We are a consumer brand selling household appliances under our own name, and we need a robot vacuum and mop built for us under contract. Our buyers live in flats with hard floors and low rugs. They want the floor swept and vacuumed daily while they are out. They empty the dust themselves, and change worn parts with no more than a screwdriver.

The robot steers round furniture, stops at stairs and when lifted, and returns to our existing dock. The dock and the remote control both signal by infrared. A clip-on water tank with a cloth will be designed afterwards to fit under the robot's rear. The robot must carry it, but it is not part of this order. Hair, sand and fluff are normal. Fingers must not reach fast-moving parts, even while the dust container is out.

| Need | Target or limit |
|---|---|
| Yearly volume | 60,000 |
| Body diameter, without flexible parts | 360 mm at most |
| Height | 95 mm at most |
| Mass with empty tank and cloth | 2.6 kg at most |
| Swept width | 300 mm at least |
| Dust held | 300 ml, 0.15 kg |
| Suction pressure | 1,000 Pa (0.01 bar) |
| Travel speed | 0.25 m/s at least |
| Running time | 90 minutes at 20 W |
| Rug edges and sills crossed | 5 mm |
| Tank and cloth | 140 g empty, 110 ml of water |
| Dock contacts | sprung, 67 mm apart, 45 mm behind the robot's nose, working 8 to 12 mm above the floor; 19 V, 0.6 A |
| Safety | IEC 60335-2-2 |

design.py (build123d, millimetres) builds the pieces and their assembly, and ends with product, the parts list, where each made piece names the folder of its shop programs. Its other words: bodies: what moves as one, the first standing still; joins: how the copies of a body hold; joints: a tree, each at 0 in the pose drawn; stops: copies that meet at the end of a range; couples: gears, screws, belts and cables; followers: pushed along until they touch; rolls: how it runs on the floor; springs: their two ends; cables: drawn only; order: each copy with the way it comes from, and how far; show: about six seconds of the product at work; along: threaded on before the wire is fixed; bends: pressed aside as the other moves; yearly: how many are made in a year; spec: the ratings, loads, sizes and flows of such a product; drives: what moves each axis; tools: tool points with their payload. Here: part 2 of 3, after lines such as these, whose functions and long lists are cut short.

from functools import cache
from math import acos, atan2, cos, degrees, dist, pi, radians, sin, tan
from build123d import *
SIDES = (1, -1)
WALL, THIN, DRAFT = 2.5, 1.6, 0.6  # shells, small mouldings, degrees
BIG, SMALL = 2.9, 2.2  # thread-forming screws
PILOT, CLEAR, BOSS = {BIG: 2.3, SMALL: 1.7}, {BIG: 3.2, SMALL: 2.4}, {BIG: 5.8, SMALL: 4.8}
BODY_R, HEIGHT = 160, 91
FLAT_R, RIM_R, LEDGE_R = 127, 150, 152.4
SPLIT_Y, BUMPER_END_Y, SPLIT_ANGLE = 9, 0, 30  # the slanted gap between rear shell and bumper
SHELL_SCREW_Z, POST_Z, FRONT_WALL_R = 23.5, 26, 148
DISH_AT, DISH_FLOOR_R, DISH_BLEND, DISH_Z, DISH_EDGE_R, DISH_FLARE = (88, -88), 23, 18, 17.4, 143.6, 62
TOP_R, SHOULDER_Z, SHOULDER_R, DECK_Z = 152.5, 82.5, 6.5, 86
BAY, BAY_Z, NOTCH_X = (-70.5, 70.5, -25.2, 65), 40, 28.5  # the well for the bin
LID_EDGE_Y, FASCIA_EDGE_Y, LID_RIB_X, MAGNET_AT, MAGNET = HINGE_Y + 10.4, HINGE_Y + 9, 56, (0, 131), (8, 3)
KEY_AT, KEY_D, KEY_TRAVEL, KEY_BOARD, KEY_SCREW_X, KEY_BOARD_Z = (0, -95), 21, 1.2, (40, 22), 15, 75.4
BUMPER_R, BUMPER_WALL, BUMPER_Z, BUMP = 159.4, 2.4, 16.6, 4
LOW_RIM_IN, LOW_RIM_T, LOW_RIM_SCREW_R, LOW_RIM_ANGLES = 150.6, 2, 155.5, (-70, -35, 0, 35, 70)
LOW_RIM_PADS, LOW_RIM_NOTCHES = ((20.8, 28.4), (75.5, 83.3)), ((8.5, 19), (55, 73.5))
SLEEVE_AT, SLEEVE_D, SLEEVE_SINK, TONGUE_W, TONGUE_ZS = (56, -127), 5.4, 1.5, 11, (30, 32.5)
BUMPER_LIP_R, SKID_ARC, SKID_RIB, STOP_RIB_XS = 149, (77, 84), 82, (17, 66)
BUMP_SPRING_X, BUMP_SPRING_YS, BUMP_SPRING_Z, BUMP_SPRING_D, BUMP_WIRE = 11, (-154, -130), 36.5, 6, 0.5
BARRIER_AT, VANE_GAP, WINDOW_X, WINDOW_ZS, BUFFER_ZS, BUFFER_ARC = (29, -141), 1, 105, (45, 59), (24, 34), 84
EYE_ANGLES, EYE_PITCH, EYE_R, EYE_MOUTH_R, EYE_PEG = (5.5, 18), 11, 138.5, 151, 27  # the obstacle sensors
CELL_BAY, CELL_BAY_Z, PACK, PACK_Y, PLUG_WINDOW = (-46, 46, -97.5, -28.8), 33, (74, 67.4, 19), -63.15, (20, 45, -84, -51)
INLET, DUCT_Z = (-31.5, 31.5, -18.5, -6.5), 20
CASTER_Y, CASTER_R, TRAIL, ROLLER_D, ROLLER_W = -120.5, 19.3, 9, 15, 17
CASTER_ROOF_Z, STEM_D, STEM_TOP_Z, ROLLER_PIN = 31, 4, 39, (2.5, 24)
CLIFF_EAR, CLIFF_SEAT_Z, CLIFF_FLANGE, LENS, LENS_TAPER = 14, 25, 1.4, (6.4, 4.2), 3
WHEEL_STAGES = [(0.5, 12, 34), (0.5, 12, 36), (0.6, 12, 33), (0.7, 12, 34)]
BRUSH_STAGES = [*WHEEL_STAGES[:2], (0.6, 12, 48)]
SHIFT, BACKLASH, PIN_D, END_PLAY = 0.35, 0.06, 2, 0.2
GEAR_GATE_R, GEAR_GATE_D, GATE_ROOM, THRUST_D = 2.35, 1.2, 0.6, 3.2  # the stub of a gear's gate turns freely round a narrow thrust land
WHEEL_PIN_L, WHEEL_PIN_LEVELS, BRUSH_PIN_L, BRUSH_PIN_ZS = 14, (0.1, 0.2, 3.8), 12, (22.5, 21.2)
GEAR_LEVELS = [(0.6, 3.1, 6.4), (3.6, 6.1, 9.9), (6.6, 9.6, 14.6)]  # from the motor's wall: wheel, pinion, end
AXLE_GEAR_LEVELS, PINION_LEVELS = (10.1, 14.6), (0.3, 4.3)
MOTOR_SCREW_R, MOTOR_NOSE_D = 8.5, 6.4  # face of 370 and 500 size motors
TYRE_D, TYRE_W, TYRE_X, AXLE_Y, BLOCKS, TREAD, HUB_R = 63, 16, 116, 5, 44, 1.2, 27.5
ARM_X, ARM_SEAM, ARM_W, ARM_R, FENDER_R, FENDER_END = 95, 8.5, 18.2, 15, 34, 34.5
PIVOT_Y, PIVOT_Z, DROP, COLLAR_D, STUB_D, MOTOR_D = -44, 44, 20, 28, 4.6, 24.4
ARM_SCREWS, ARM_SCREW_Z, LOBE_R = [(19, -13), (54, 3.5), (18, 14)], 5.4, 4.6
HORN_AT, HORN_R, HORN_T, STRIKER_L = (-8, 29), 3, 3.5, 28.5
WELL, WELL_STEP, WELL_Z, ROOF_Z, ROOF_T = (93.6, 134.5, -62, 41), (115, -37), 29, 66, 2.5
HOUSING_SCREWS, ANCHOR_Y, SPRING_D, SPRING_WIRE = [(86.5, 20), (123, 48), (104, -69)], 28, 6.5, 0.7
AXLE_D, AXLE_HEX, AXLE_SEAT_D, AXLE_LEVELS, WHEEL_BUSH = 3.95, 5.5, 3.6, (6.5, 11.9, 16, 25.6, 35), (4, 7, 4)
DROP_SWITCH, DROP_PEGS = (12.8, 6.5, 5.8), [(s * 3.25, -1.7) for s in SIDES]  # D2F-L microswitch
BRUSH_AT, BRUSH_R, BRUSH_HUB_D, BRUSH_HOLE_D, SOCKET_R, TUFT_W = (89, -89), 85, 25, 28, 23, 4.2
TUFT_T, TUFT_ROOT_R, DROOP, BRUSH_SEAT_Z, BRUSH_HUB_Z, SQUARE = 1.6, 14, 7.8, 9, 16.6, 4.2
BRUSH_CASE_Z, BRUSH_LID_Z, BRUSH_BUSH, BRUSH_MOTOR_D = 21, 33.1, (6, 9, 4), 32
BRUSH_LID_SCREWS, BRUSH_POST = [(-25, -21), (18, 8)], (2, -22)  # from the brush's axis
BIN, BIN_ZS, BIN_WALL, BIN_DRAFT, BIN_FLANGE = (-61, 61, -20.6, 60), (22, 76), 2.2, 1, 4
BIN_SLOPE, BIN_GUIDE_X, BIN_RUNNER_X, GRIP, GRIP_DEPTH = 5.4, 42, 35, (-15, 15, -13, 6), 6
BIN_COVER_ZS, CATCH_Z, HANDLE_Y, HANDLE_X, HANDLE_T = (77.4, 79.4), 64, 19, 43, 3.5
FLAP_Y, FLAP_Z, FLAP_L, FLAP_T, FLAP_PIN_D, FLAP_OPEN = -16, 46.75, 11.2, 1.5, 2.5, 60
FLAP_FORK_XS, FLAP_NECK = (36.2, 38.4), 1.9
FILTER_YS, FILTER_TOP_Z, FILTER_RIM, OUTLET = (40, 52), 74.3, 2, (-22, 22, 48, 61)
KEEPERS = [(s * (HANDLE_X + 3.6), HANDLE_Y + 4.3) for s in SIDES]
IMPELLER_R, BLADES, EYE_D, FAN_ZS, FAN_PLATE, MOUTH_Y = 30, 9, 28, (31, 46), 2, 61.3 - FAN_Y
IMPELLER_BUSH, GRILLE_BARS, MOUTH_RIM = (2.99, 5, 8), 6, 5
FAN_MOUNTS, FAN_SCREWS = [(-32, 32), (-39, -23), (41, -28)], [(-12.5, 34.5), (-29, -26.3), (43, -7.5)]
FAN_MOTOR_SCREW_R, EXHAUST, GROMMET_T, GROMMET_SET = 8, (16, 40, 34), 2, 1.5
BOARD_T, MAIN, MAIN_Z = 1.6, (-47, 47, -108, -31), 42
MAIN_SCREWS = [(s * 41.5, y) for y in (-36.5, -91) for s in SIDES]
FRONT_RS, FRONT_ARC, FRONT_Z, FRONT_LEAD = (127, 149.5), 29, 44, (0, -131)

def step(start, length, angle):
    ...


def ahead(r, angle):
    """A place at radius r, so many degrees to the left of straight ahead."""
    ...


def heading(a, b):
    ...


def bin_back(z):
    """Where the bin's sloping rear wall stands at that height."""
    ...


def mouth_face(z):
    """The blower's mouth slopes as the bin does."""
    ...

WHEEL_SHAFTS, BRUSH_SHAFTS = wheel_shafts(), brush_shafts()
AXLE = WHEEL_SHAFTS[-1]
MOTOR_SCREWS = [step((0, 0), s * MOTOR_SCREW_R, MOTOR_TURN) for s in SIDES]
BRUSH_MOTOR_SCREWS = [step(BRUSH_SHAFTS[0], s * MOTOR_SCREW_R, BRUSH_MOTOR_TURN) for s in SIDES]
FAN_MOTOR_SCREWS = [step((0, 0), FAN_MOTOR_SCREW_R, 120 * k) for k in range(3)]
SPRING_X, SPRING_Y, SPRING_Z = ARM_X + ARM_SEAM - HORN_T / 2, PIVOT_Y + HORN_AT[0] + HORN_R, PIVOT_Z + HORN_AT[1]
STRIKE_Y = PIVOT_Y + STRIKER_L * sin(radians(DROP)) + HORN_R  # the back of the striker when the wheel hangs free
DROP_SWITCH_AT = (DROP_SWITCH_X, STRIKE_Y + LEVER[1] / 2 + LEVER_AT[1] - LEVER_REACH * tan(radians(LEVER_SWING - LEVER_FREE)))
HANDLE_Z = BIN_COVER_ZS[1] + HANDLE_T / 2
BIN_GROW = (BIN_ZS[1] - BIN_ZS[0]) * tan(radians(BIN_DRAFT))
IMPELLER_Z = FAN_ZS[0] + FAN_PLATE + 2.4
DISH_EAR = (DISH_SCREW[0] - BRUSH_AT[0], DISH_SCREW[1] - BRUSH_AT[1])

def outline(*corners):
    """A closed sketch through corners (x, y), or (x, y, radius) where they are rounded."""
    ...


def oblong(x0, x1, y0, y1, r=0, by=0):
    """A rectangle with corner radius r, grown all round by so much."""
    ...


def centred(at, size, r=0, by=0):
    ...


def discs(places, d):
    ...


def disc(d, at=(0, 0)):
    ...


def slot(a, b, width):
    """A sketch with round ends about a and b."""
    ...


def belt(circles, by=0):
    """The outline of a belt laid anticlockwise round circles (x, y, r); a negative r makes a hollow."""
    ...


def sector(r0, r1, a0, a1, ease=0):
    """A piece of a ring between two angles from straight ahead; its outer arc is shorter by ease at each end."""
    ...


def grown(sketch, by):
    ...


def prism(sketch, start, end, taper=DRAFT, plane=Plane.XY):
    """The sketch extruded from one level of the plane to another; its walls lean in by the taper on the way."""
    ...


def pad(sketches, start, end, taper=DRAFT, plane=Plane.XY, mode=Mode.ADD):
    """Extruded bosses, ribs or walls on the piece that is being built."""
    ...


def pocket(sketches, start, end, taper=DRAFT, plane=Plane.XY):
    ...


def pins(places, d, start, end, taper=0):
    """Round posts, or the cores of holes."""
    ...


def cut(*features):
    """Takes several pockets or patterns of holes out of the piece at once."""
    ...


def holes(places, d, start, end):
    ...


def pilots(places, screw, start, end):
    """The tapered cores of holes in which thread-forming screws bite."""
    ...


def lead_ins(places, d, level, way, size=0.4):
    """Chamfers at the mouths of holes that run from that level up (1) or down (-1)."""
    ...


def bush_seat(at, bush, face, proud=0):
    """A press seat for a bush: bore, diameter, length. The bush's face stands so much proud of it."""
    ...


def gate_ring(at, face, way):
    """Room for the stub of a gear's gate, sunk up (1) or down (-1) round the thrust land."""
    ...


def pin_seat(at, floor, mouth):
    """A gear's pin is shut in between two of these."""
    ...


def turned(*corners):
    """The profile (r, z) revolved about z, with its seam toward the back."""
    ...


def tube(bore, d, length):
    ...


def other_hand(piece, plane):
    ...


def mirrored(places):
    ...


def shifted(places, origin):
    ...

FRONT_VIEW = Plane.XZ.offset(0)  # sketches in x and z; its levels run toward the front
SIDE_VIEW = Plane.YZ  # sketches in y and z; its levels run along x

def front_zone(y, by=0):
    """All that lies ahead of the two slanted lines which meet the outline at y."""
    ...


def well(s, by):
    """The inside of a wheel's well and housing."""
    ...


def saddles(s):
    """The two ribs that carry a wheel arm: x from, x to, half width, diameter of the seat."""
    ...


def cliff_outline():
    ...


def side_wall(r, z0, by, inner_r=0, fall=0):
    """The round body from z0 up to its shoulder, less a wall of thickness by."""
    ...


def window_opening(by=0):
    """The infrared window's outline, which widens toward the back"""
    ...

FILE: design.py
def behind_bumper(top):
    return prism(oblong(-190, 190, -100, 190) - front_zone(BUMPER_END_Y), BUMPER_Z - 3, top)


def bumper_room(by):
    return side_wall(BUMPER_R, BUMPER_Z, by) & prism(disc(2 * BODY_R), 0, SHOULDER_Z - 10, 0)


def make_bumper():
    (x, y), (low, high) = SLEEVE_AT, TONGUE_ZS
    bosses = [ahead(LOW_RIM_SCREW_R, a) for a in LOW_RIM_ANGLES]
    with BuildPart() as bumper:
        add(side_wall(BUMPER_R, BUMPER_Z, 0, BUMPER_LIP_R))
        add(side_wall(BUMPER_R, BUMPER_Z, BUMPER_WALL, BUMPER_LIP_R - 1, 0.3), mode=Mode.SUBTRACT)
        add([behind_bumper(DECK_Z), window_opening()], mode=Mode.SUBTRACT)
        pad(discs(bosses, BOSS[SMALL]), BUMPER_Z, high, -DRAFT)
        cut(pilots(bosses, SMALL, BUMPER_Z, high - 1.6))
        for s in SIDES:
            # A slotted tongue, a skid that carries the flank, a spring's peg and a vane for the light barrier
            pad(slot((s * x, y), (s * x, -BODY_R), TONGUE_W) & disc(2 * BUMPER_R - 2), high, low, 0)
            pocket(slot((s * x, y - 0.3), (s * x, y - BUMP), SLEEVE_D + 0.6), low, high, 0)
            pad(sector(FRONT_WALL_R - 1, BUMPER_R - 1, *sorted(s * a for a in SKID_ARC)), high, low, 0)
            at = (s * BUMP_SPRING_X, BUMP_SPRING_Z)
            pad(disc(BUMP_SPRING_D + 1, at), BUMPER_R - 1.6, -BUMP_SPRING_YS[0], 1, FRONT_VIEW)
            pad(disc(BUMP_SPRING_D - 1.7, at), -BUMP_SPRING_YS[0], -BUMP_SPRING_YS[0] - 13, 1.5, FRONT_VIEW)
            pad(centred((s * BARRIER_AT[0], FRONT_Z - 6), (1.8, 5)), BUMPER_R - 4, VANE_GAP - BARRIER_AT[1], 1, FRONT_VIEW)
    return bumper.part


def make_bumper_rim():
    low, bosses = BUMPER_Z - LOW_RIM_T, [ahead(LOW_RIM_SCREW_R, a) for a in LOW_RIM_ANGLES]
    with BuildPart() as rim:
        add(turned((LOW_RIM_IN, low, 0.6), (BUMPER_R, low, 1), (BUMPER_R, BUMPER_Z), (LOW_RIM_IN, BUMPER_Z)))
        pad([sector(LOW_RIM_IN + 0.8, BUMPER_R - 1.2, *sorted((s * a, s * b))) for s in SIDES for a, b in LOW_RIM_PADS], low, low - 0.6, 20)
        pocket(oblong(-8, 8, -BUMPER_R + 1.2, -LOW_RIM_IN + 2), low, low + 0.6, 0)
        pocket([oblong(s * 7, s * 8, -BUMPER_R + 2.4, -LOW_RIM_IN + 2) for s in SIDES], low, BUMPER_Z, 0)
        pocket([sector(LOW_RIM_IN - 1, LOW_RIM_IN + 2.2, *sorted((s * (a - 0.7), s * (b + 0.7))), 1.5) for s in SIDES for a, b in LOW_RIM_NOTCHES], low, BUMPER_Z, 0)
        add(behind_bumper(DECK_Z), mode=Mode.SUBTRACT)
        holes(bosses, CLEAR[SMALL], low, BUMPER_Z)
    return rim.part


def make_window():
    """Tinted, and glued into the bumper from inside by its flange"""
    with BuildPart() as pane:
        add(bumper_room(0.1) & window_opening(-0.15))
        add(bumper_room(BUMPER_WALL) & window_opening(2.5))
        add(bumper_room(BUMPER_WALL + 1.2), mode=Mode.SUBTRACT)
    return pane.part


def make_buffer_strip():
    """Rubber, glued round the bumper"""
    (low, high), lean = BUFFER_ZS, tan(radians(DRAFT))
    r0, r1 = (BUMPER_R - (z - BUMPER_Z) * lean for z in BUFFER_ZS)
    with BuildPart() as strip:
        add(turned((r0, low), (r0 + 1, low), (r1 + 1, high), (r1, high)))
        pad(sector(RIM_R, BODY_R + 5, -BUFFER_ARC, BUFFER_ARC), low, high, 0, mode=Mode.INTERSECT)
    return strip.part


def make_bumper_sleeve():
    """Stands in a socket of the chassis, guides a tongue, and carries the front board on its spigot"""
    low, high, top = TONGUE_ZS[0] - 0.2 - SLEEVE_SINK, TONGUE_ZS[1] + 0.3, FRONT_Z + BOARD_T - 0.2
    bore, r = CLEAR[BIG] / 2, SLEEVE_D / 2
    with BuildPart() as sleeve:
        add(turned((bore, low), (r - 0.3, low), (r, low + 0.3), (r, high), (5, high), (5, high + THIN), (3.8, high + THIN, 0.5), (3.65, FRONT_Z),
                   (r, FRONT_Z), (r, top - 0.3), (r - 0.3, top), (bore + 0.18, top)))
    return sleeve.part


EYES = [Rot(0, 0, s * a) * Pos(s * k * EYE_PITCH / 2, -EYE_R) for s in SIDES for a in EYE_ANGLES for k in SIDES]  # emitter and receiver of each pair
EYE_PEGS, EYE_ZS = [ahead(EYE_R, s * EYE_PEG) for s in SIDES], (FRONT_Z + BOARD_T, FRONT_Z + BOARD_T + 4.4)


def eye_chamber():
    """Room for a 3 mm emitter or receiver that lies on the board, and the narrow tunnel ahead of its lens."""
    mouth = EYE_R - EYE_MOUTH_R
    return prism(outline((-2.2, 1.8), (-2.2, -7), (-1.6, -7.6), (-1.6, mouth), (1.6, mouth), (1.6, -7.6), (2.2, -7), (2.2, 1.8)), *EYE_ZS)


def make_eye_holder():
    """A black hood over each obstacle eye. Its tunnel keeps out its neighbour's light and what the window mirrors"""
    low, top = EYE_ZS[0], EYE_ZS[1] + 1.4
    with BuildPart() as holder:
        pad([eye * oblong(-3.5, 3.5, EYE_R - EYE_MOUTH_R + 0.3, 3.2) for eye in EYES], low, top)
        pad(sector(EYE_R - 3.8, EYE_R - 2.2, -EYE_ANGLES[1] - 2, EYE_ANGLES[1] + 2), low, top)
        pad([sector(EYE_R - 2.9, EYE_R + 4.2, *sorted((s * (EYE_ANGLES[1] + 2.5), s * (EYE_PEG + 1.4)))) for s in SIDES], low, low + THIN, 0)
        cut([eye * eye_chamber() for eye in EYES])
        pad(discs(EYE_PEGS, CLEAR[SMALL] - 0.15), low, FRONT_Z, 3)
        holes(mirrored([SLEEVE_AT]), CLEAR[BIG], low, top)
    return holder.part


def make_bumper_spring():
    return tube(BUMP_SPRING_D - 2 * BUMP_WIRE, BUMP_SPRING_D, BUMP_SPRING_YS[1] - BUMP_SPRING_YS[0])


# ---------------------------------------------------------------- gears

@cache
def teeth(module, count, shift):
    """Involute teeth of 20 degrees, the first on the x axis."""
    pitch, pressure = module * count / 2, radians(20)
    base, tip, root = pitch * cos(pressure), pitch + module * (1 + shift), pitch - module * (1.25 - shift)
    involute = lambda a: tan(a) - a
    thick = module * (pi / 2 + 2 * shift * tan(pressure)) - BACKLASH
    half = lambda r: degrees(thick / (2 * pitch) + involute(pressure) - involute(acos(base / max(r, base))))
    start = max(base, root)
    flank = [start, (start + tip) / 2, tip]
    edges = []
    for k in range(count):
        at = lambda r, side, k=k: (*step((0, 0), r, 360 * k / count + side * half(r)), 0)
        for side in SIDES:
            edges.append(Edge.make_three_point_arc(*(at(r, side) for r in flank)))
            if root < base:
                edges.append(Edge.make_line(at(root, side), at(base, side)))
        edges += [Edge.make_line(at(tip, -1), at(tip, 1)), Edge.make_line(at(root, 1), at(root, -1, k + 1))]
    return Face(Wire(edges))


def driving(stage):
    return teeth(stage[0], stage[1], SHIFT)


def driven(stage):
    return teeth(stage[0], stage[2], -SHIFT)


def tip_radius(stage):
    return stage[0] * (stage[2] / 2 + 1 - SHIFT)


def make_pinion():
    length = PINION_LEVELS[1] - PINION_LEVELS[0]
    with BuildPart() as pinion:
        pad(driving(WHEEL_STAGES[0]), 0, length, 0)
        holes([(0, 0)], PIN_D - 0.04, 0, length)
        lead_ins([(0, 0)], PIN_D - 0.04, 0, 1, 0.3)
    return pinion.part


def cluster(k):
    """The wheel of one stage with the pinion of the next."""
    low, middle, high = GEAR_LEVELS[k]
    with BuildPart() as gear:
        pad(driven(WHEEL_STAGES[k]), low, middle, 0)
        pad(driving(WHEEL_STAGES[k + 1]), middle, high, 0)
        pocket(disc(2 * tip_radius(WHEEL_STAGES[k]) - 5.5) - disc(6), low, low + 1, 0)
        holes([(0, 0)], PIN_D + 0.12, low, high)
        lead_ins([(0, 0)], PIN_D + 0.12, high, -1, 0.3)
    return gear.part


def make_first_gear():
    return cluster(0)


def make_second_gear():
    return cluster(1)


def make_third_gear():
    return cluster(2)


def hexagon(across):
    return outline(*(step((0, 0), across / 2 / cos(pi / 6), 60 * k) for k in range(6)))


def make_axle_gear():
    low, high = AXLE_GEAR_LEVELS
    with BuildPart() as gear:
        pad(driven(WHEEL_STAGES[3]), low, high, 0)
        pocket(disc(18) - disc(10), high, high - 2.2, 0)
        pocket(hexagon(AXLE_HEX + 0.05), low, high, 0)
    return gear.part


def make_brush_gear():
    """The last gear of a brush drive, with its shaft and the square that drives the brush."""
    high, low = (BRUSH_LID_Z - level for level in GEAR_LEVELS[2][:2])
    end, d = BRUSH_SEAT_Z + THIN, BRUSH_BUSH[0] - 0.15
    with BuildPart() as gear:
        pad(driven(BRUSH_STAGES[2]), low, high, 0)
        pocket(disc(23) - disc(9), high, high - 1.2, 0)
        pad(disc(8), low, BRUSH_CASE_Z + 2.1, 0)
        pad(disc(d), low, BRUSH_HUB_Z + 0.3, 0)
        pad(disc(d), high, BRUSH_LID_Z - GATE_ROOM)
        pad(centred((0, 0), (SQUARE, SQUARE), 0.5), BRUSH_HUB_Z + 0.3, end)
        pocket(disc(3.15), BRUSH_LID_Z, BRUSH_CASE_Z)
        cut(pilots([(0, 0)], SMALL, end, BRUSH_CASE_Z))
    return gear.part


# ---------------------------------------------------------------- wheel arm: x runs backward from the pivot, y up, z outward

def arm_outline(by=0):
    below, behind, above = ((*at, LOBE_R) for at in ARM_SCREWS)
    return belt([(0, 0, ARM_R), below, (29, -19, -3), (*AXLE, ARM_R), behind, above], by)


def horn():
    (x, y), r = HORN_AT, HORN_R
    return outline((x - r, 8), (x + r + 8, 8), (x + r + 8, 13), (x + r, 19, 4), (x + r, y + r, r - 0.2), (x - r, y + r, r - 0.2))


def striker():
    r = HORN_R
    return outline((-r - 2, 12), (r + 4, 12), (r + 4, 15), (r, 20, 4), (r, STRIKER_L + r, r - 0.01), (-r, STRIKER_L + r, r - 0.01), (-r, 18, 4))


@cache
def make_left_gear_case():
    shafts, bore, d = WHEEL_SHAFTS[1:4], WHEEL_BUSH[1], WHEEL_BUSH[1] + 2.8
    thrust = THIN + AXLE_GEAR_LEVELS[0] - END_PLAY
    with BuildPart() as case:
        pad(arm_outline(), ARM_SEAM, 0, 1)
        pad(disc(4.2, shafts[1]), 0, -1, 0)
        # A flange and three ribs under the axle
        pad(Pos(*AXLE) * sector(ARM_R - 1, ARM_R + 1.2, -18, 28), ARM_SEAM, ARM_SEAM - 1.2, 0)
        pad([Pos(*AXLE) * slot(ahead(ARM_R - 1, a), ahead(ARM_R + 0.5, a), 1.4) for a in (-18, 0, 45)], ARM_SEAM, 1, 1)
        pad(horn(), ARM_SEAM, ARM_SEAM - HORN_T)  # takes the spring
        pad(disc(COLLAR_D + 1.6), 0, -0.7, 0)  # the inner trunnion, round the motor
        pad(disc(COLLAR_D), 0, -6, 1)
        pocket(disc(MOTOR_D + 0.5), -6, 0, 1)
        pocket(arm_outline(-2), ARM_SEAM, THIN, 1)
        pad(discs(ARM_SCREWS, 7.4), ARM_SEAM, THIN, -DRAFT)
        pocket(arm_outline(-1) - arm_outline(-2.2), ARM_SEAM, ARM_SEAM - 1.5, 1)  # rebate for the cover's lip
        for at, (low, _, _) in zip(shafts, GEAR_LEVELS):
            pad(disc(4.2, at), THIN + low - END_PLAY, THIN, -DRAFT)
            gate_ring(at, THIN + low - END_PLAY, -1)
        pad(disc(d, AXLE), thrust - GATE_ROOM, THIN, -DRAFT)
        bush_seat(AXLE, WHEEL_BUSH, thrust, GATE_ROOM)
        pocket(disc(bore - 1.3, AXLE), thrust, THIN)
        for at, level in zip(shafts, (0, *WHEEL_PIN_LEVELS[1:])):  # the motor's face closes the first
            pin_seat(at, level, ARM_SEAM)
        holes([(0, 0)], MOTOR_NOSE_D + 0.1, 0, THIN)
        holes(MOTOR_SCREWS, CLEAR[BIG], 0, THIN)
        pocket([disc(2, HORN_AT), centred((HORN_AT[0] + HORN_R, HORN_AT[1]), (1, 1.3))], ARM_SEAM, 0, 1)  # eye and groove for the hook
        pocket(discs(ARM_SCREWS, 4.7), 0, ARM_SCREW_Z)
        holes(ARM_SCREWS, CLEAR[SMALL], 0, ARM_SEAM)
    return case.part


def make_right_gear_case():
    return other_hand(make_left_gear_case(), Plane.XZ)


@cache
def make_left_gear_cover():
    shafts, bore, inner = WHEEL_SHAFTS[1:4], WHEEL_BUSH[1], ARM_W - THIN
    upper, nose = oblong(AXLE[0] - 40, AXLE[0] + 40, AXLE[1], AXLE[1] + 40), AXLE_LEVELS[3] - 0.6
    with BuildPart() as cover:
        pad(arm_outline(), ARM_SEAM, ARM_W, -DRAFT)
        pad(striker(), ARM_W, ARM_W - HORN_T)  # presses the wheel-drop switch in the last quarter of the drop
        pad(arm_outline(-1.1), ARM_SEAM, ARM_SEAM - 1.3, 1)
        pocket(arm_outline(-2.15), ARM_SEAM - 1.3, inner, 1)
        pad(discs(ARM_SCREWS, BOSS[SMALL] + 0.6), ARM_SEAM, inner, -DRAFT)
        for at, (_, _, high) in zip(shafts, GEAR_LEVELS):
            pad(disc(4.2, at), THIN + high + END_PLAY, inner, -DRAFT)
        pad(disc(bore + 2.8, AXLE), inner - END_PLAY, inner, 0)
        # The fender over the tyre
        pad(disc(2 * FENDER_R, AXLE) & upper, ARM_W - 0.8, ARM_W + 0.8, 0)
        pad((disc(2 * FENDER_R, AXLE) - disc(2 * FENDER_R - 3.2, AXLE)) & upper, ARM_W + 0.8, FENDER_END, 0.8)
        # The nose for the outer bush, and the outer trunnion
        pad(disc(bore + 3.2, AXLE), ARM_W, nose)
        pad(disc(STUB_D + 3), ARM_W, WELL_STEP[0] - ARM_X - 0.6, 0)
        pad(disc(STUB_D), ARM_W, WELL_STEP[0] - ARM_X + 3)
        pocket(disc(STUB_D - 2.6), WELL_STEP[0] - ARM_X + 3, ARM_W)
        bush_seat(AXLE, WHEEL_BUSH, nose)
        pocket(disc(bore - 1.9, AXLE), nose, inner - 1)
        for at, level in zip(shafts, WHEEL_PIN_LEVELS):
            pin_seat(at, level + WHEEL_PIN_L + 0.1, ARM_SEAM - 1)
        cut(pilots(ARM_SCREWS, SMALL, ARM_SEAM, inner))
    return cover.part


def make_right_gear_cover():
    return other_hand(make_left_gear_cover(), Plane.XZ)


def axle_profile():
    """A journal at each side of the gear's hexagon, and the knurled seat of the wheel"""
    (start, low, high, shoulder, end), r, seat = AXLE_LEVELS, AXLE_D / 2, AXLE_SEAT_D / 2
    return [(0, start), (r - 0.3, start), (r, start + 0.3), (r, low), (r, high), (r, shoulder - 0.4), (seat, shoulder), (seat, end - 0.4), (seat - 0.3, end), (0, end)]


def make_wheel_axle():
    with BuildPart() as axle:
        add(turned(*axle_profile()))
        pad(hexagon(AXLE_HEX), *AXLE_LEVELS[1:3], 0)
    return axle.part


def hub_rim():
    """The hub's rim, with the bead that keys the tyre"""
    mid = TYRE_W / 2
    return [(HUB_R - 0.1, 0), (HUB_R, mid - 1), (HUB_R + 1, mid - 0.8), (HUB_R + 1, mid + 0.8), (HUB_R, mid + 1), (HUB_R - 0.1, TYRE_W)]


@cache
def make_wheel_hub():
    web, seat = (10.5, 12.5), AXLE_LEVELS[3] - (TYRE_X - ARM_X)
    with BuildPart() as hub:
        add(turned((0, 0), *hub_rim(), (0, TYRE_W)))
        pocket(disc(2 * HUB_R - 4), 0, web[0])
        pocket(disc(2 * HUB_R - 4), TYRE_W, web[1])
        pad(disc(20) - disc(17), -1.5, web[0], -DRAFT)  # a skirt that keeps hair out
        pad(disc(8), seat, web[0], -DRAFT)
        pad(disc(9), TYRE_W - 0.5, web[1], -DRAFT)
        pad([Rot(0, 0, 60 * k) * oblong(4, HUB_R - 1.5, -0.7, 0.7) for k in range(6)], TYRE_W - 1, web[1], -DRAFT)
        holes([step((0, 0), 18, 30 + 60 * k) for k in range(6)], 9, *web)
        holes([(0, 0)], AXLE_SEAT_D - 0.04, seat, AXLE_LEVELS[4] - (TYRE_X - ARM_X) + 0.2)
        lead_ins([(0, 0)], AXLE_SEAT_D - 0.04, seat, 1)
    return hub.part


def make_tyre():
    r, mid, groove = TYRE_D / 2, TYRE_W / 2, 0.6
    with BuildPart() as tyre:
        add(turned(*hub_rim(), (r - 0.5, TYRE_W, 1), (r, mid + 4), (r, mid + groove), (r - TREAD / 2, mid + groove / 2), (r - TREAD / 2, mid - groove / 2),
                   (r, mid - groove), (r, mid - 4), (r - 0.5, 0, 1)))
        sipe = outline((r - TREAD, -0.4), (r + 1, -0.65), (r + 1, 0.65), (r - TREAD, 0.4))
        for edge, turn in ((0, 0), (TYRE_W, 0.5)):
            cut = prism(sipe, edge, mid + (groove / 4 if edge else -groove / 4), 0)
            add([Rot(0, 0, (k + turn + 0.25) * 360 / BLOCKS) * cut for k in range(BLOCKS)], mode=Mode.SUBTRACT)
    return tyre.part


def housing_notches():
    """What the chassis' saddles and the arm's trunnions take out of the housing"""
    cuts = []
    for x0, x1, half, d in saddles(1):
        cuts.append(prism(oblong(x0 - 0.8, x1 + 0.8, PIVOT_Y - half - 0.2, PIVOT_Y + half + 0.2), WELL_Z, PIVOT_Z)
                    + prism(disc(d, (PIVOT_Y, PIVOT_Z)), x0 - 0.6, x1 + 0.6, 0, SIDE_VIEW))
    return cuts


@cache
def make_left_wheel_housing():
    """A hood over wheel and arm, with both of the arm's stops"""
    top, swing = ROOF_Z + ROOF_T, radians(DROP)
    stop_y = PIVOT_Y + (HORN_AT[0] + HORN_R) / cos(swing) + (top - PIVOT_Z) * tan(swing)
    rest_y, arm = PIVOT_Y + ARM_SCREWS[1][0] - 1, prism(Pos(PIVOT_Y, PIVOT_Z) * arm_outline(), WELL[0] - 2, ARM_X + ARM_W, 0, SIDE_VIEW)
    with BuildPart() as housing:
        pad(well(1, WALL), WELL_Z, top)
        pad([slot(at, (at[0] + dx, at[1] + dy), 8) for at, (dx, dy) in zip(HOUSING_SCREWS, ((6, 0), (0, -6), (0, 6)))], WELL_Z, WELL_Z + WALL, 0)
        pocket(well(1, 0), WELL_Z, ROOF_Z)
        add(housing_notches(), mode=Mode.SUBTRACT)
        cross = oblong(WELL[0] - 0.4, ARM_X + ARM_SEAM, rest_y - 1, rest_y + 1) + oblong(ARM_X + 3, ARM_X + 5, rest_y - 12, rest_y + 1)
        add(prism(cross, PIVOT_Z + 7, ROOF_Z, -DRAFT) - arm)
        pad([oblong(x - 0.9, x + 0.9, stop_y, ANCHOR_Y + 10) for x in (SPRING_X - 5.5, SPRING_X + 5.5)], top + 4, top, -DRAFT)
        pocket(oblong(SPRING_X - HORN_T / 2 - 0.9, SPRING_X + HORN_T / 2 + 0.9, PIVOT_Y + HORN_AT[0] - HORN_R - 0.4, stop_y), ROOF_Z, top, 0)
        pocket(oblong(ARM_X + ARM_W - HORN_T - 0.9, ARM_X + ARM_W + 0.9, PIVOT_Y - HORN_R - 0.8, STRIKE_Y + 0.2), ROOF_Z, top, 0)  # for the striker
        # A post for the spring's hook, which the top shell keeps on, and two pegs for the wheel-drop switch
        pad(centred((SPRING_X, ANCHOR_Y + 1.5), (HORN_T, 3), 0.6), DECK_Z - WALL - 0.3, top, -0.35)
        pad(outline((ANCHOR_Y + 2, top), (ANCHOR_Y + 10, top), (ANCHOR_Y + 4.5, SPRING_Z - 0.6), (ANCHOR_Y + 2, SPRING_Z - 0.6)), SPRING_X - 0.8, SPRING_X + 0.8, 0, SIDE_VIEW)
        pocket(centred((SPRING_X, ANCHOR_Y), (1.4, 1)), DECK_Z, SPRING_Z - 0.6, 0)  # room for the wire's end
        pad(discs(shifted([(x, -y) for x, y in DROP_PEGS], DROP_SWITCH_AT), 2.06), top, top + 4, 0)
        holes(HOUSING_SCREWS, CLEAR[BIG], WELL_Z, WELL_Z + WALL)
    return housing.part


def make_right_wheel_housing():
    return other_hand(make_left_wheel_housing(), Plane.YZ)


def make_suspension_spring():
    """The coil between horn and post; its hooks pass through the horn's eye and round the post"""
    return tube(SPRING_D - 2 * SPRING_WIRE, SPRING_D, ANCHOR_Y - SPRING_Y)


# ---------------------------------------------------------------- caster

SWIVEL_R, SWIVEL_Z, SWIVEL_TOP_Z, STEM_COLLAR, STEM_GRIP = CASTER_R - 0.7, 4.6, 26, 1, 7.8
ROLLER_Z = ROLLER_D / 2
JAW_T, JAW_SLIT, JAW_ZS, JAW_LIP, JAW_LIP_Z, JAW_LEAD_IN = 1.2, 0.8, (5.4, 12.5), 0.2, 6.4, 20  # the snap of the roller's axle


def swivel_dome(by):
    """Round above, and domed toward the roller below."""
    with BuildPart() as dome:
        add(Pos(0, TRAIL) * turned((0, SWIVEL_Z + by), (14 - by / 2, SWIVEL_Z + by, 3), (30 - by, 15 + by, 12), (31 - by, 30), (0, 30)))
        pad(disc(2 * (SWIVEL_R - by)), SWIVEL_TOP_Z + bool(by), 0, mode=Mode.INTERSECT)
    return dome.part


def roller_pocket(by):
    return oblong(-ROLLER_W / 2 - 0.8, ROLLER_W / 2 + 0.8, -3.2, 20, 3, by) & disc(2 * (SWIVEL_R - 1.2 + 0.6 * by))


def make_caster_swivel():
    (d, length), roof = ROLLER_PIN, ROLLER_D + 1.2
    neck, flare = d / 2 - JAW_LIP, (JAW_LIP_Z - SWIVEL_Z) * tan(radians(JAW_LEAD_IN))
    jaws = centred((0, TRAIL - neck - JAW_T / 2), (length - 1, JAW_T))
    jaw_room = grown(jaws, JAW_SLIT)
    with BuildPart() as swivel:
        add(swivel_dome(0))
        works = prism(roller_pocket(1.5), roof + THIN, 0, -DRAFT)
        seats = [prism(centred((0, TRAIL), (length + 3.4, d + 3)), ROLLER_Z + 3, 0, -DRAFT), prism(grown(jaw_room, 1.5), JAW_ZS[1] + THIN, 0, -DRAFT)]
        add(swivel_dome(THIN) - works - seats, mode=Mode.SUBTRACT)
        pad(disc(2 * STEM_D), CASTER_ROOF_Z - STEM_COLLAR, roof + THIN, -DRAFT)
        pocket(roller_pocket(0), SWIVEL_Z - 1, roof)
        # The axle snaps into two slots with flared mouths. Their rear walls are rigid; their front walls are springy jaws, slit free all round
        cut(prism(jaw_room, SWIVEL_Z, JAW_ZS[1]) - prism(jaws, JAW_ZS[0], JAW_ZS[1], -DRAFT))
        flank = [(neck + flare, SWIVEL_Z), (neck, JAW_LIP_Z), (neck, ROLLER_Z)]
        mouth = outline(*((TRAIL + s * y, z) for s in SIDES for y, z in flank[::s]))
        pocket(disc(d, (TRAIL, ROLLER_Z)) + mouth, -length / 2 - 0.2, length / 2 + 0.2, 0, SIDE_VIEW)
        holes([(0, 0)], STEM_D - 0.12, CASTER_ROOF_Z, CASTER_ROOF_Z - STEM_COLLAR - STEM_GRIP - 0.2)
        pocket(disc(STEM_D - 0.6), CASTER_ROOF_Z, roof + THIN)
        lead_ins([(0, 0)], STEM_D - 0.12, CASTER_ROOF_Z - STEM_COLLAR, -1)
    return swivel.part


def stem_profile():
    """Knurled below its collar"""
    r, low, top = STEM_D / 2 - 0.02, CASTER_ROOF_Z - STEM_COLLAR, STEM_TOP_Z + 2.6
    return [(0, low - STEM_GRIP), (r - 0.3, low - STEM_GRIP), (r, low - STEM_GRIP + 0.4), (r, low), (3.5, low), (3.5, CASTER_ROOF_Z), (r, CASTER_ROOF_Z), (r, top - 0.4), (r - 0.3, top), (0, top)]


STEM_GROOVE = (3.2, STEM_TOP_Z + 0.25, STEM_TOP_Z + 0.9)  # for a DIN 6799 clip


def make_caster_stem():
    with BuildPart() as stem:
        add(turned(*stem_profile()))
        pocket(disc(2 * STEM_D) - disc(STEM_GROOVE[0]), *STEM_GROOVE[1:], 0)
    return stem.part


def make_caster_roller():
    half, r, bore = ROLLER_W / 2, ROLLER_D / 2, ROLLER_PIN[0] + 0.2
    with BuildPart() as roller:
        with BuildSketch(Plane.YZ):
            with BuildLine():
                crown = ThreePointArc((r - 2, -half), (r, 0), (r - 2, half))
                Polyline(crown @ 1, (bore / 2 + 0.09, half), (bore / 2, 0), (bore / 2 + 0.09, -half), crown @ 0)
            make_face()
        revolve(axis=Axis.Z)
        for s in SIDES:
            pocket(disc(8.4) - disc(5.4), s * half, s * 2)
    return roller.part


# ---------------------------------------------------------------- side brushes, from their own axes

def brush_case_outline(by=0):
    """Round the gears of the left brush"""
    motor, first, second, output = BRUSH_SHAFTS
    room = [tip_radius(stage) + 2.5 for stage in BRUSH_STAGES]
    return belt([(*output, room[2]), (*motor, 13.2), (*first, room[0]), (*second, room[1])], by)

def brush_lugs(d):
    return [slot(at, step(at, 3, heading(at, toward)), d) for at, toward in zip(BRUSH_LID_SCREWS, (BRUSH_SHAFTS[2], (0, 0)))]


@cache
def make_left_brush_case():
    floor, nose, bore = BRUSH_CASE_Z + 1.8, DISH_Z + 0.2, BRUSH_BUSH[1]
    with BuildPart() as case:
        pad(brush_case_outline(), BRUSH_CASE_Z, BRUSH_LID_Z)
        pad(brush_lugs(BOSS[SMALL]), BRUSH_CASE_Z, BRUSH_LID_Z)
        pad(slot(DISH_EAR, step(DISH_EAR, 12, heading(DISH_EAR, (0, 0))), BOSS[BIG] + 1), BRUSH_CASE_Z, floor, 0)
        pad(disc(9.2, DISH_EAR), BRUSH_CASE_Z, POST_Z + 1)  # a front post of the top shell stands in it
        pad(disc(BRUSH_HOLE_D - 0.6), BRUSH_CASE_Z, nose, 3)  # locates the drive in the dish
        pocket(brush_case_outline(-1.8), BRUSH_LID_Z, floor)
        pocket(disc(BRUSH_HOLE_D - 4.4) - disc(bore + 3.2), floor, nose + THIN, 3)
        for at, (_, _, high) in zip(BRUSH_SHAFTS[1:3], GEAR_LEVELS):
            pad(disc(4.2, at), BRUSH_LID_Z - high - END_PLAY, floor, -DRAFT)
        bush_seat((0, 0), BRUSH_BUSH, floor + 0.1)
        holes([(0, 0)], bore - 2.4, nose, floor)
        pad(disc(4.2, BRUSH_SHAFTS[2]), BRUSH_CASE_Z, BRUSH_CASE_Z - 0.9, 0)
        for at, z in zip(BRUSH_SHAFTS[1:3], BRUSH_PIN_ZS):
            pin_seat(at, z, BRUSH_LID_Z)
        cut(pilots(BRUSH_LID_SCREWS, SMALL, BRUSH_LID_Z, floor))
        cut(pins([DISH_EAR], CLEAR[BIG], BRUSH_CASE_Z, POST_Z), pins([DISH_EAR], BOSS[BIG] + 0.8, POST_Z + 1, POST_Z, 15))
    return case.part


def make_right_brush_case():
    return other_hand(make_left_brush_case(), Plane.YZ)


@cache
def make_left_brush_cover():
    """It carries the motor"""
    low, top = BRUSH_LID_Z, BRUSH_LID_Z + THIN
    with BuildPart() as cover:
        pad([brush_case_outline(), *brush_lugs(BOSS[SMALL] + 1.4), slot(BRUSH_POST, (0, -12), 7.4)], low, top, 0)
        pad(brush_case_outline(-1.95) - brush_case_outline(-2.95) - disc(26, BRUSH_SHAFTS[0]) - disc(21, BRUSH_SHAFTS[1]), low, low - 1.2, 0)
        for at, (level, _, _) in zip(BRUSH_SHAFTS[1:3], GEAR_LEVELS):
            pad(disc(4.2, at), low - level + END_PLAY, low, -DRAFT)
            gate_ring(at, low - level + END_PLAY, 1)
        pad(disc(2.9), low, low - 4, 0)  # the upper pivot of the brush gear
        for at, z in zip(BRUSH_SHAFTS[1:3], (top, BRUSH_PIN_ZS[1] + BRUSH_PIN_L + 0.1)):  # the motor's face closes the first
            pin_seat(at, z, low - 4)
        holes(BRUSH_SHAFTS[:1], MOTOR_NOSE_D + 0.1, low, top)
        holes(BRUSH_MOTOR_SCREWS, 2.7, low, top)
        holes(BRUSH_LID_SCREWS, CLEAR[SMALL], low, top)
        holes([BRUSH_POST], CLEAR[BIG], low, top)
    return cover.part


def make_right_brush_cover():
    return other_hand(make_left_brush_cover(), Plane.YZ)


def arm_plane(k):
    """Looking in along an arm of the brush from its tip, which touches the floor."""
    out = Vector(*ahead(cos(radians(DROOP)), 120 * k), -sin(radians(DROOP)))
    return Plane((*ahead(BRUSH_R, 120 * k), TUFT_T / 2), x_dir=(*ahead(1, 120 * k + 90), 0), z_dir=-out)


def tuft_height(r):
    return TUFT_T / 2 + (BRUSH_R - r) * tan(radians(DROOP))


def along_arm(r):
    return (BRUSH_R - r) / cos(radians(DROOP))


def make_bristle_tuft():
    with BuildPart() as tuft:
        pad(centred((0, 0), (TUFT_W, TUFT_T), 0.5), 0, along_arm(TUFT_ROOT_R), 0)
    return tuft.part


def make_brush_hub():
    r, floor = BRUSH_HUB_D / 2, BRUSH_SEAT_Z + THIN
    with BuildPart() as hub:
        add(turned((0, BRUSH_SEAT_Z - 2), (6.3, BRUSH_SEAT_Z - 2, 1.5), (r, tuft_height(r)), (r - 0.15, BRUSH_HUB_Z, 0.5), (0, BRUSH_HUB_Z)))
        socket = outline((-2.75, 0), (-2.65, -2, 0.8), (2.65, -2, 0.8), (2.75, 0), (2.65, 2, 0.8), (-2.65, 2, 0.8))
        for k in range(3):
            pad(socket, along_arm(SOCKET_R), along_arm(8), 0, arm_plane(k))
        add(turned((3.9, BRUSH_HUB_Z), (4.1, floor + 1.4), (r - 3, floor + 1.4), (r - 1.8, floor + 3), (r - 1.6, BRUSH_HUB_Z)), mode=Mode.SUBTRACT)
        add([arm_plane(k).location * make_bristle_tuft() for k in range(3)], mode=Mode.SUBTRACT)
        pocket(centred((0, 0), (SQUARE + 0.1, SQUARE + 0.1), 0.4), BRUSH_HUB_Z, floor)
        holes([(0, 0)], 9.4, 0, BRUSH_SEAT_Z)
        holes([(0, 0)], CLEAR[SMALL], 0, floor)
    return hub.part


SEAT_WASHER = (6.2, 0.8)


def make_square_washer():
    with BuildPart() as washer:
        pad(centred((0, 0), (SEAT_WASHER[0],) * 2, 0.6), 0, SEAT_WASHER[1], 0)
        holes([(0, 0)], CLEAR[SMALL], 0, SEAT_WASHER[1])
    return washer.part


def make_felt_washer():
    return tube(BRUSH_BUSH[0], 14, 1)


# ---------------------------------------------------------------- bin

def bin_outline(by):
    return oblong(*BIN, 5, by)


def bin_body(by):
    """The bin's outside, less so much. Its rear wall slopes, so that it meets the blower's gasket only as it seats."""
    low, high = BIN_ZS[0] + by, BIN_ZS[1]
    with BuildPart() as body:
        pad(oblong(*BIN, 0, BIN_GROW - by), high, low, BIN_DRAFT)
        pocket(outline(*((bin_back(z) - by, z) for z in (high + 1, low - 1)), (BAY[3], low - 1), (BAY[3], high + 1)), *BAY[:2], 0, SIDE_VIEW)
        fillet(body.edges().filter_by(lambda edge: edge.bounding_box().size.Z > 1), 5 + BIN_GROW - by)
    return body.part


def filter_outline(by=0):
    """The filter's flange from the front: it follows the bin's walls."""
    low, x = BIN_ZS[0] + BIN_WALL, BIN[1] - BIN_WALL - 0.2
    lean = (FILTER_TOP_Z - low) * tan(radians(BIN_DRAFT))
    return outline((-x - by, low - by), (x + by, low - by), (x + lean + by, FILTER_TOP_Z + by), (-x - lean - by, FILTER_TOP_Z + by))


def make_bin():
    (low, high), floor, (x0, x1, y0, y1) = BIN_ZS, BIN_ZS[0] + BIN_WALL, INLET
    lip, side, heel = FLAP_Z - FLAP_T / 2, BIN[1], bin_back(BIN_ZS[0])
    with BuildPart() as box:
        add(bin_body(0))
        # Two runners ride down the well's rear wall and keep the heel clear of the gasket; one chamfer leads both in
        pad([oblong(s * BIN_RUNNER_X - 1.1, s * BIN_RUNNER_X + 1.1, heel - 1, BIN[3] + BIN_FLANGE) for s in SIDES], high - 2, low + 1)
        pocket(Pos(heel - 1.8, low) * outline((0, 0), (12, 0), (12, 12)), *BAY[:2], 0, SIDE_VIEW)
        pad(bin_outline(BIN_FLANGE), high, high - 2, 0)
        pad([oblong(s * side, s * (side + BIN_FLANGE), y - 0.9, y + 0.9) for s in SIDES for y in (HANDLE_Y - 3.5, HANDLE_Y + 3.5)], high - 2, CATCH_Z)
        cut(bin_body(BIN_WALL))
        # The inlet's chimney, whose end walls carry the flap
        pad(oblong(x0 - 2.6, x1 + 2.6, y0 - 1.6, y1 + 2.6), floor, FLAP_Z + 3.5)
        pocket(oblong(x0 - 0.3, x1 + 0.3, y0 + 3, y1 + 3), lip, FLAP_Z + 4, 0)
        pocket(oblong(x0, x1, y0 + 0.3, y1), low, FLAP_Z + 4, -DRAFT - 0.5)
        bore, neck = FLAP_PIN_D + 0.2, FLAP_NECK / 2
        pocket(disc(bore, (FLAP_Y, FLAP_Z)) + centred((FLAP_Y, FLAP_Z + 2), (bore, 4)), x0 - 3, x1 + 3, 0, SIDE_VIEW)
        # Its trunnions snap into two springy forks, so that it stays when the bin is tipped out
        pad([oblong(*(s * x for x in FLAP_FORK_XS), BIN[2] + 1, FLAP_Y + 2.8) for s in SIDES], floor, FLAP_Z + 3.5, 0.5)
        slit = disc(bore - 0.1) + outline((0.1 - neck, -8), (neck - 0.1, -8), (neck, 1.8), (neck + 0.6, 4), (-neck - 0.6, 4), (-neck, 1.8))
        for s in SIDES:
            pocket(Pos(FLAP_Y, FLAP_Z) * slit, *(s * x for x in FLAP_FORK_XS), 0, SIDE_VIEW)
        # Guides for the filter: in front of it on walls and floor, behind it on the rear wall
        front, back = FILTER_YS[0] - 1.2, FILTER_YS[1] + 0.2
        pad([oblong(s * (side - 7), s * (side - 0.6), front - 1, front + 1) for s in SIDES], floor, high - 4, 0.5)
        pad(oblong(1 - side, side - 1, front - 1, front + 1), floor, floor + FILTER_RIM + THIN, 0.5)
        add([prism(oblong(s * (side - 10), s * (side - 7.7), back, BAY[3]), floor, high - 4, 0.5) & bin_body(BIN_WALL / 2) for s in SIDES])
        pocket(oblong(*OUTLET, 3), -heel + 1, -BAY[3], 0, FRONT_VIEW)
    return box.part


def catch_windows():
    x = BIN[1] + BIN_FLANGE
    return [oblong(s * (x - 1.4), s * (x + 0.3), HANDLE_Y - 5, HANDLE_Y + 5) for s in SIDES]


def make_bin_cover():
    (low, high), x, swing = BIN_COVER_ZS, BIN[1] + BIN_FLANGE + 0.3, radians(FLAP_OPEN)
    stop_y, stop_z = FLAP_Y + FLAP_L * cos(swing) - FLAP_T / 2 * sin(swing), FLAP_Z + FLAP_L * sin(swing) + FLAP_T / 2 * cos(swing)
    with BuildPart() as cover:
        pad([bin_outline(BIN_FLANGE), oblong(-x - THIN, x + THIN, HANDLE_Y - 9, HANDLE_Y + 9)], low, high, 0)
        inside = BIN_GROW - BIN_WALL - 0.3
        pad(bin_outline(inside) - bin_outline(inside - 1.8), low, FILTER_TOP_Z + 0.2)
        pad(oblong(2.5 - BIN[1], BIN[1] - 2.5, FILTER_YS[1] - THIN - 2.5, FILTER_YS[1] - THIN - 0.5), low, FILTER_TOP_Z + 0.2)  # presses the filter's seal
        # Two catches that hook under the bin's ribs; a fingertip pulls their tails out to empty it
        for s in SIDES:
            pad(oblong(s * x, s * (x + THIN), HANDLE_Y - 8, HANDLE_Y + 8), low, CATCH_Z - 11, 0.5)
            pad(outline((s * (x + 0.6), CATCH_Z), (s * (x - 1.2), CATCH_Z), (s * (x - 1.2), CATCH_Z - 0.4), (s * (x + 0.6), CATCH_Z - 3.4)), -HANDLE_Y - 4.8, -HANDLE_Y + 4.8, 0, FRONT_VIEW)
        pocket(catch_windows(), low, high, 0)
        # The flap's stop, and a hollow in which a finger gets under the handle
        pad(centred((0, stop_y), (1.6, 5)), stop_z, low, -DRAFT)
        pad(oblong(*GRIP, 5, high - low), high, low - GRIP_DEPTH, 3)
        pocket(oblong(*GRIP, 5), high, high - GRIP_DEPTH, 3)
        # Saddles for the handle, each with the boss of its keeper
        top = high + HANDLE_T + 0.3
        pad([oblong(s * (HANDLE_X + 0.4), s * (HANDLE_X + 6.8), HANDLE_Y - 3.6, HANDLE_Y + 3) for s in SIDES], high, top)
        pad(discs(KEEPERS, BOSS[BIG]), top, high, -DRAFT)
        pad(discs(KEEPERS, BOSS[BIG]), low, low - 3, 0)
        pocket(disc(HANDLE_T + 0.2, (HANDLE_Y, HANDLE_Z + 0.1)) + centred((HANDLE_Y, HANDLE_Z + 2.1), (HANDLE_T + 0.2, 4)), -HANDLE_X - 8, HANDLE_X + 8, 0, SIDE_VIEW)
        cut(pilots(KEEPERS, BIG, top, low - 1.6))
    return cover.part


def make_bin_handle():
    """A bail, from its own axis; it lies toward the front."""
    half, reach, bar = HANDLE_T / 2, 34, 7
    with BuildPart() as handle:
        bow = outline((-HANDLE_X, 0), (-HANDLE_X, -reach, 24), (HANDLE_X, -reach, 24), (HANDLE_X, 0))
        bow -= outline((bar - HANDLE_X, 0), (bar - HANDLE_X, bar - reach, 17), (HANDLE_X - bar, bar - reach, 17), (HANDLE_X - bar, 0))
        pad(bow, 0, half, 3)
        pad(bow, 0, -half, 3)
        for s in SIDES:
            pad(disc(HANDLE_T - 0.2), s * (HANDLE_X - bar + 0.5), s * (HANDLE_X + 6.5), 0, SIDE_VIEW)
    return handle.part


def make_flap():
    x = INLET[1] - 0.1
    with BuildPart() as flap:
        pad(oblong(-x, x, 0, FLAP_L), -FLAP_T / 2, FLAP_T / 2, 0)
        pad(disc(FLAP_PIN_D), -FLAP_FORK_XS[1], FLAP_FORK_XS[1], 0, SIDE_VIEW)
    return flap.part


def make_filter_frame():
    """A tray for the mesh and the HEPA pack, with a grille in front and a flange behind its foam seal. They are changed as one cartridge."""
    front, back = (-y for y in FILTER_YS)
    with BuildPart() as frame:
        pad(filter_outline(), back, back + THIN, 0, FRONT_VIEW)
        pad(filter_outline(-FILTER_RIM), back + THIN, front, DRAFT, FRONT_VIEW)
        pocket(filter_outline(-FILTER_RIM - THIN), back, front - THIN, DRAFT, FRONT_VIEW)
        pocket([centred((21.5 * k, (BIN_ZS[0] + BIN_WALL + FILTER_TOP_Z) / 2), (19.5, 39), 2) for k in range(-2, 3)], front, front - THIN, 0, FRONT_VIEW)
    return frame.part


def gasket(outer, inner, thickness):
    with BuildPart() as ring:
        pad(outer - inner, 0, thickness, 0)
    return ring.part


GASKETS = {  # outline, hole and thickness of the foam seals
    "inlet": lambda: (oblong(*INLET, 2, 3.2), oblong(*INLET, 2), 3),
    "bin": lambda: (bin_outline(BIN_FLANGE - 1.2), bin_outline(-1), 2),
    "fan": lambda: (oblong(*OUTLET, 3, MOUTH_RIM), oblong(*OUTLET, 3), 4)}


def make_inlet_gasket():
    return gasket(*GASKETS["inlet"]())


def make_bin_gasket():
    return gasket(*GASKETS["bin"]())


def make_fan_gasket():
    return gasket(*GASKETS["fan"]())


BATTERY_PAD = (36, 56, 3)


def make_battery_pad():
    with BuildPart() as block:
        pad(centred((0, 0), BATTERY_PAD[:2], 1), 0, BATTERY_PAD[2], 0)
    return block.part


# ---------------------------------------------------------------- blower, from its own axis

def scroll(by=0):
    """The air's way round the impeller and out to the back, grown by so much."""
    (x0, x1, end), tongue, small = EXHAUST, EXHAUST[0] - by, 33 + by
    y = (small ** 2 - (tongue + 1) ** 2) ** 0.5
    with BuildSketch() as sketch:
        with BuildLine():
            ThreePointArc((tongue, y), (-1, small), (-1 - small, 0))
            ThreePointArc((-1 - small, 0), (3, -37 - by), (x1 + by, 0))
            Polyline((x1 + by, 0), (x1 + by, end + 1 - bool(by)), (tongue, end + 1 - bool(by)), (tongue, y))
        make_face()
    return sketch.sketch


def fan_lugs(d):
    return [slot(at, step(at, 2.5, heading(at, (0, 0))), d) for at in FAN_SCREWS]


def make_fan_case():
    (low, high), floor = FAN_ZS, FAN_ZS[0] + FAN_PLATE
    with BuildPart() as case:
        pad([scroll(2), *fan_lugs(BOSS[SMALL] + 0.3)], low, high)
        pad([slot(at, step(at, 14, heading(at, (0, 0))), 11) for at in FAN_MOUNTS], low, floor, 0)
        pocket(scroll(), floor, high, -DRAFT)
        holes(FAN_MOUNTS, 6, low, floor)
        holes([(0, 0)], 8.1, low, floor)
        holes(FAN_MOTOR_SCREWS, 2.2, low, floor)
        holes([step((0, 0), 16.5, 30 + 60 * k) for k in range(6)], 3, low, floor)  # draw cooling air along the motor
        cut(pilots(FAN_SCREWS, SMALL, high, floor))
    return case.part


def hood_outline(by, front):
    x = OUTLET[1] + by
    return outline((-x, front), (x, front), (x, EYE_D / 2 + 3 + by, 17 + by), (-x, EYE_D / 2 + 3 + by, 17 + by))


def mouth_rim(low, high, back):
    """A sloping land of the gasket, between two heights."""
    x = OUTLET[1] + MOUTH_RIM
    return prism(outline((mouth_face(low), low), (back, low), (back, high), (mouth_face(high), high)), -x, x, 0, SIDE_VIEW)


def weld_rib():
    """The energy director under the hood's wall, which melts into the cover."""
    return prism(hood_outline(1.45, MOUTH_Y + 1) - hood_outline(0.45, MOUTH_Y), OUTLET[2], OUTLET[2] - 0.4, 35)


def make_fan_cover():
    low, top, x = FAN_ZS[1], FAN_ZS[1] + FAN_PLATE, OUTLET[1] + MOUTH_RIM
    with BuildPart() as cover:
        pad([scroll(2), *fan_lugs(BOSS[SMALL] + 1.2), oblong(-x, x, MOUTH_Y, -30), hood_outline(3.6, -30)], low, top, 0)
        add(mouth_rim(top - MOUTH_RIM, top, MOUTH_Y + 1.5))
        pad(hood_outline(3.6, MOUTH_Y + 22) - hood_outline(2.1, MOUTH_Y), top, top + 1.2, 0)  # locates the hood
        cut(weld_rib())
        holes([(0, 0)], EYE_D, low, top)
        lead_ins([(0, 0)], EYE_D, top, -1, 1)
        holes(FAN_SCREWS, CLEAR[SMALL], low, top)
    return cover.part


def make_fan_hood():
    (_, x, low, high), top = OUTLET, OUTLET[3] + MOUTH_RIM
    with BuildPart() as hood:
        pad(hood_outline(1.9, mouth_face(top)), low, high + 1.8)
        add(mouth_rim(low, top, MOUTH_Y + 5) & prism(oblong(-x - MOUTH_RIM, x + MOUTH_RIM, MOUTH_Y - 1, mouth_face(top) + 1.7), low, top))
        pocket(hood_outline(0, MOUTH_Y - 2), low, high)
        add(weld_rib())
        # A grille keeps fingers and large things from the impeller while the bin is out
        pitch = 2 * x / (GRILLE_BARS + 1)
        pad([centred((pitch * k - x, MOUTH_Y + 4.5), (1.4, 5), 0.5) for k in range(1, GRILLE_BARS + 1)], high, low + 0.2)
    return hood.part


def make_impeller():
    """It is moulded round a knurled brass bush, which takes the press fit."""
    low, high, (_, d, length) = IMPELLER_Z, FAN_ZS[1] - 0.7, IMPELLER_BUSH
    with BuildPart() as impeller:
        pad(disc(2 * IMPELLER_R), low, low + THIN, 0)
        with BuildSketch(mode=Mode.PRIVATE) as blade:  # curved backward
            SlotArc(Edge.make_three_point_arc((12, 0), step((0, 0), 21, -24), step((0, 0), IMPELLER_R - 1, -50)), 1.3)
        one = prism(blade.sketch, low + THIN, high)
        add([Rot(0, 0, 360 * k / BLADES) * one for k in range(BLADES)])
        foot, top = low - THIN, low - THIN + length
        add(turned((0, foot), (d - 0.1, foot), (d, low), (d + 1.2, low + THIN), (d - 0.1, low + 3), (d - 0.3, top, 1), (0, top)))
        holes([(0, 0)], d, foot, top)
    return impeller.part


# ---------------------------------------------------------------- bare circuit boards

BOARDS = {  # outline, and holes as (x, y, diameter)
    "main": lambda: (oblong(*MAIN, 2), [(*at, CLEAR[BIG]) for at in MAIN_SCREWS]),
    "front": lambda: (sector(*FRONT_RS, -FRONT_ARC, FRONT_ARC), [(*at, SLEEVE_D + 0.2) for at in mirrored([SLEEVE_AT])] + [(*at, CLEAR[SMALL]) for at in EYE_PEGS]),
    "cliff": lambda: (cliff_outline(), [(CLIFF_EAR, 0, CLEAR[SMALL])]),
    "key": lambda: (centred((0, 0), KEY_BOARD, 2), [(s * KEY_SCREW_X, 0, CLEAR[SMALL]) for s in SIDES])}


def bare_board(name):
    edge, drilled = BOARDS[name]()
    with BuildPart() as board:
        pad(edge, 0, BOARD_T, 0)
        for x, y, d in drilled:
            holes([(x, y)], d, 0, BOARD_T)
    return board.part


def make_main_board():
    return bare_board("main")


def make_front_board():
    return bare_board("front")


def make_drop_sensor_board():
    return bare_board("cliff")


def make_key_board():
    return bare_board("key")


# ---------------------------------------------------------------- bought parts

@cache
def pan_screw(d, length, head=None):
    """Cross-recessed: thread-forming, or ISO 7045 where the head's diameter and height are given."""
    (across, high), tip = head or (1.9 * d, 0.83 * d), ((0.38 * d, 0.12 * d) if head else (0.1 * d, 0.8 * d))
    with BuildPart() as screw:
        add(turned((0, -length), (tip[0], -length), (d / 2, tip[1] - length), (d / 2, 0), (across / 2, 0), (across / 2, high, 0.5 * high), (0, high)))
        pocket([centred((0, 0), size) for size in ((d, 0.26 * d), (0.26 * d, d))], high, 0.45 * high, 0)
    return screw.part


@cache
def dowel(d, length):
    """ISO 2338"""
    return turned((0, 0), (0.4 * d, 0), (d / 2, 0.1 * d), (d / 2, length - 0.1 * d), (0.4 * d, length), (0, length))


def make_clip():
    """DIN 6799 3.2"""
    with BuildPart() as clip:
        pad(disc(7) - disc(3.2) - outline((0.8, 1.35), (0.8, -1.35), (4, -1.6), (4, 1.6)), 0, 0.6, 0)
    return clip.part


def make_magnet():
    r, high = MAGNET[0] / 2, MAGNET[1]
    return turned((0, 0), (r - 0.15, 0), (r, 0.2), (r, high - 0.2), (r - 0.15, high), (0, high))


def make_grommet():
    t = GROMMET_T
    return turned((2, -t), (4.5, -t, 0.5), (4.5, 0), (3, 0), (3, FAN_PLATE), (4.5, FAN_PLATE), (4.5, FAN_PLATE + t, 0.5), (2, FAN_PLATE + t))


def motor_can(d, length, nose, shaft, tapped, thread):
    """A motor's fixed part: its face on z = 0, its body below."""
    with BuildPart() as can:
        add(turned((0, -length), (d / 2, -length, 0.6), (d / 2, 0, 0.8), (nose / 2, 0), (nose / 2, 1.4), (0, 1.4)))
        holes([(0, 0)], shaft + 0.1, -length, 2)
        holes(tapped, thread, 0, -4)
    return can.part


MOTOR_L, BRUSH_MOTOR_L, FAN_MOTOR = 30.8, 19.5, (28, 18)
FACE_HOLES = [(s * MOTOR_SCREW_R, 0) for s in SIDES]
ENCODER_SOCKET, MOTOR_TAG_R = (11, -MOTOR_L - 3.5), 12


def make_wheel_motor():
    with BuildPart() as motor:
        add(motor_can(MOTOR_D, MOTOR_L, MOTOR_NOSE_D, PIN_D, FACE_HOLES, 3))
        # The encoder's board, with its Hall sensor and socket
        pad(disc(MOTOR_D - 1) - disc(5), -MOTOR_L, -MOTOR_L - 1.6, 0)
        pad(oblong(-2, 2, 7.6, 9.2), -MOTOR_L - 1.6, -MOTOR_L - 5, 0)
        pad(oblong(7.6, ENCODER_SOCKET[0], -4, 4), -MOTOR_L - 1.6, -MOTOR_L - 5.5, 0)
    return motor.part


def make_wheel_rotor():
    with BuildPart() as rotor:
        pad(disc(PIN_D), -MOTOR_L - 5.5, THIN + PINION_LEVELS[1], 0)
        pad(disc(13), -MOTOR_L - 2.5, -MOTOR_L - 5, 0)  # the encoder's magnet
    return rotor.part


def make_brush_motor():
    with BuildPart() as motor:
        add(motor_can(BRUSH_MOTOR_D, BRUSH_MOTOR_L, MOTOR_NOSE_D, PIN_D, FACE_HOLES, 2.5))
        pad(disc(7), -BRUSH_MOTOR_L, -BRUSH_MOTOR_L - 1.2, 0)
        pad([centred((s * MOTOR_TAG_R, 0), (0.6, 2)) for s in SIDES], -BRUSH_MOTOR_L, -BRUSH_MOTOR_L - 2.5, 0)
    return motor.part


def rotor_shaft(d, start, end):
    with BuildPart() as rotor:
        pad(disc(d), start, end, 0)
    return rotor.part


def make_fan_motor():
    return motor_can(*FAN_MOTOR, 8, 3, FAN_MOTOR_SCREWS, 2)


def make_battery():
    """Four 18650 cells and their protection board, in a sleeve."""
    width, length, height = PACK
    with BuildPart() as pack:
        cells = [disc(height, ((k - 1.5) * (width - height) / 3, height / 2)) for k in range(4)]
        pad([*cells, centred((0, height / 2), (width - height, height - 2))], -length / 2, length / 2, 0, FRONT_VIEW)
    return pack.part
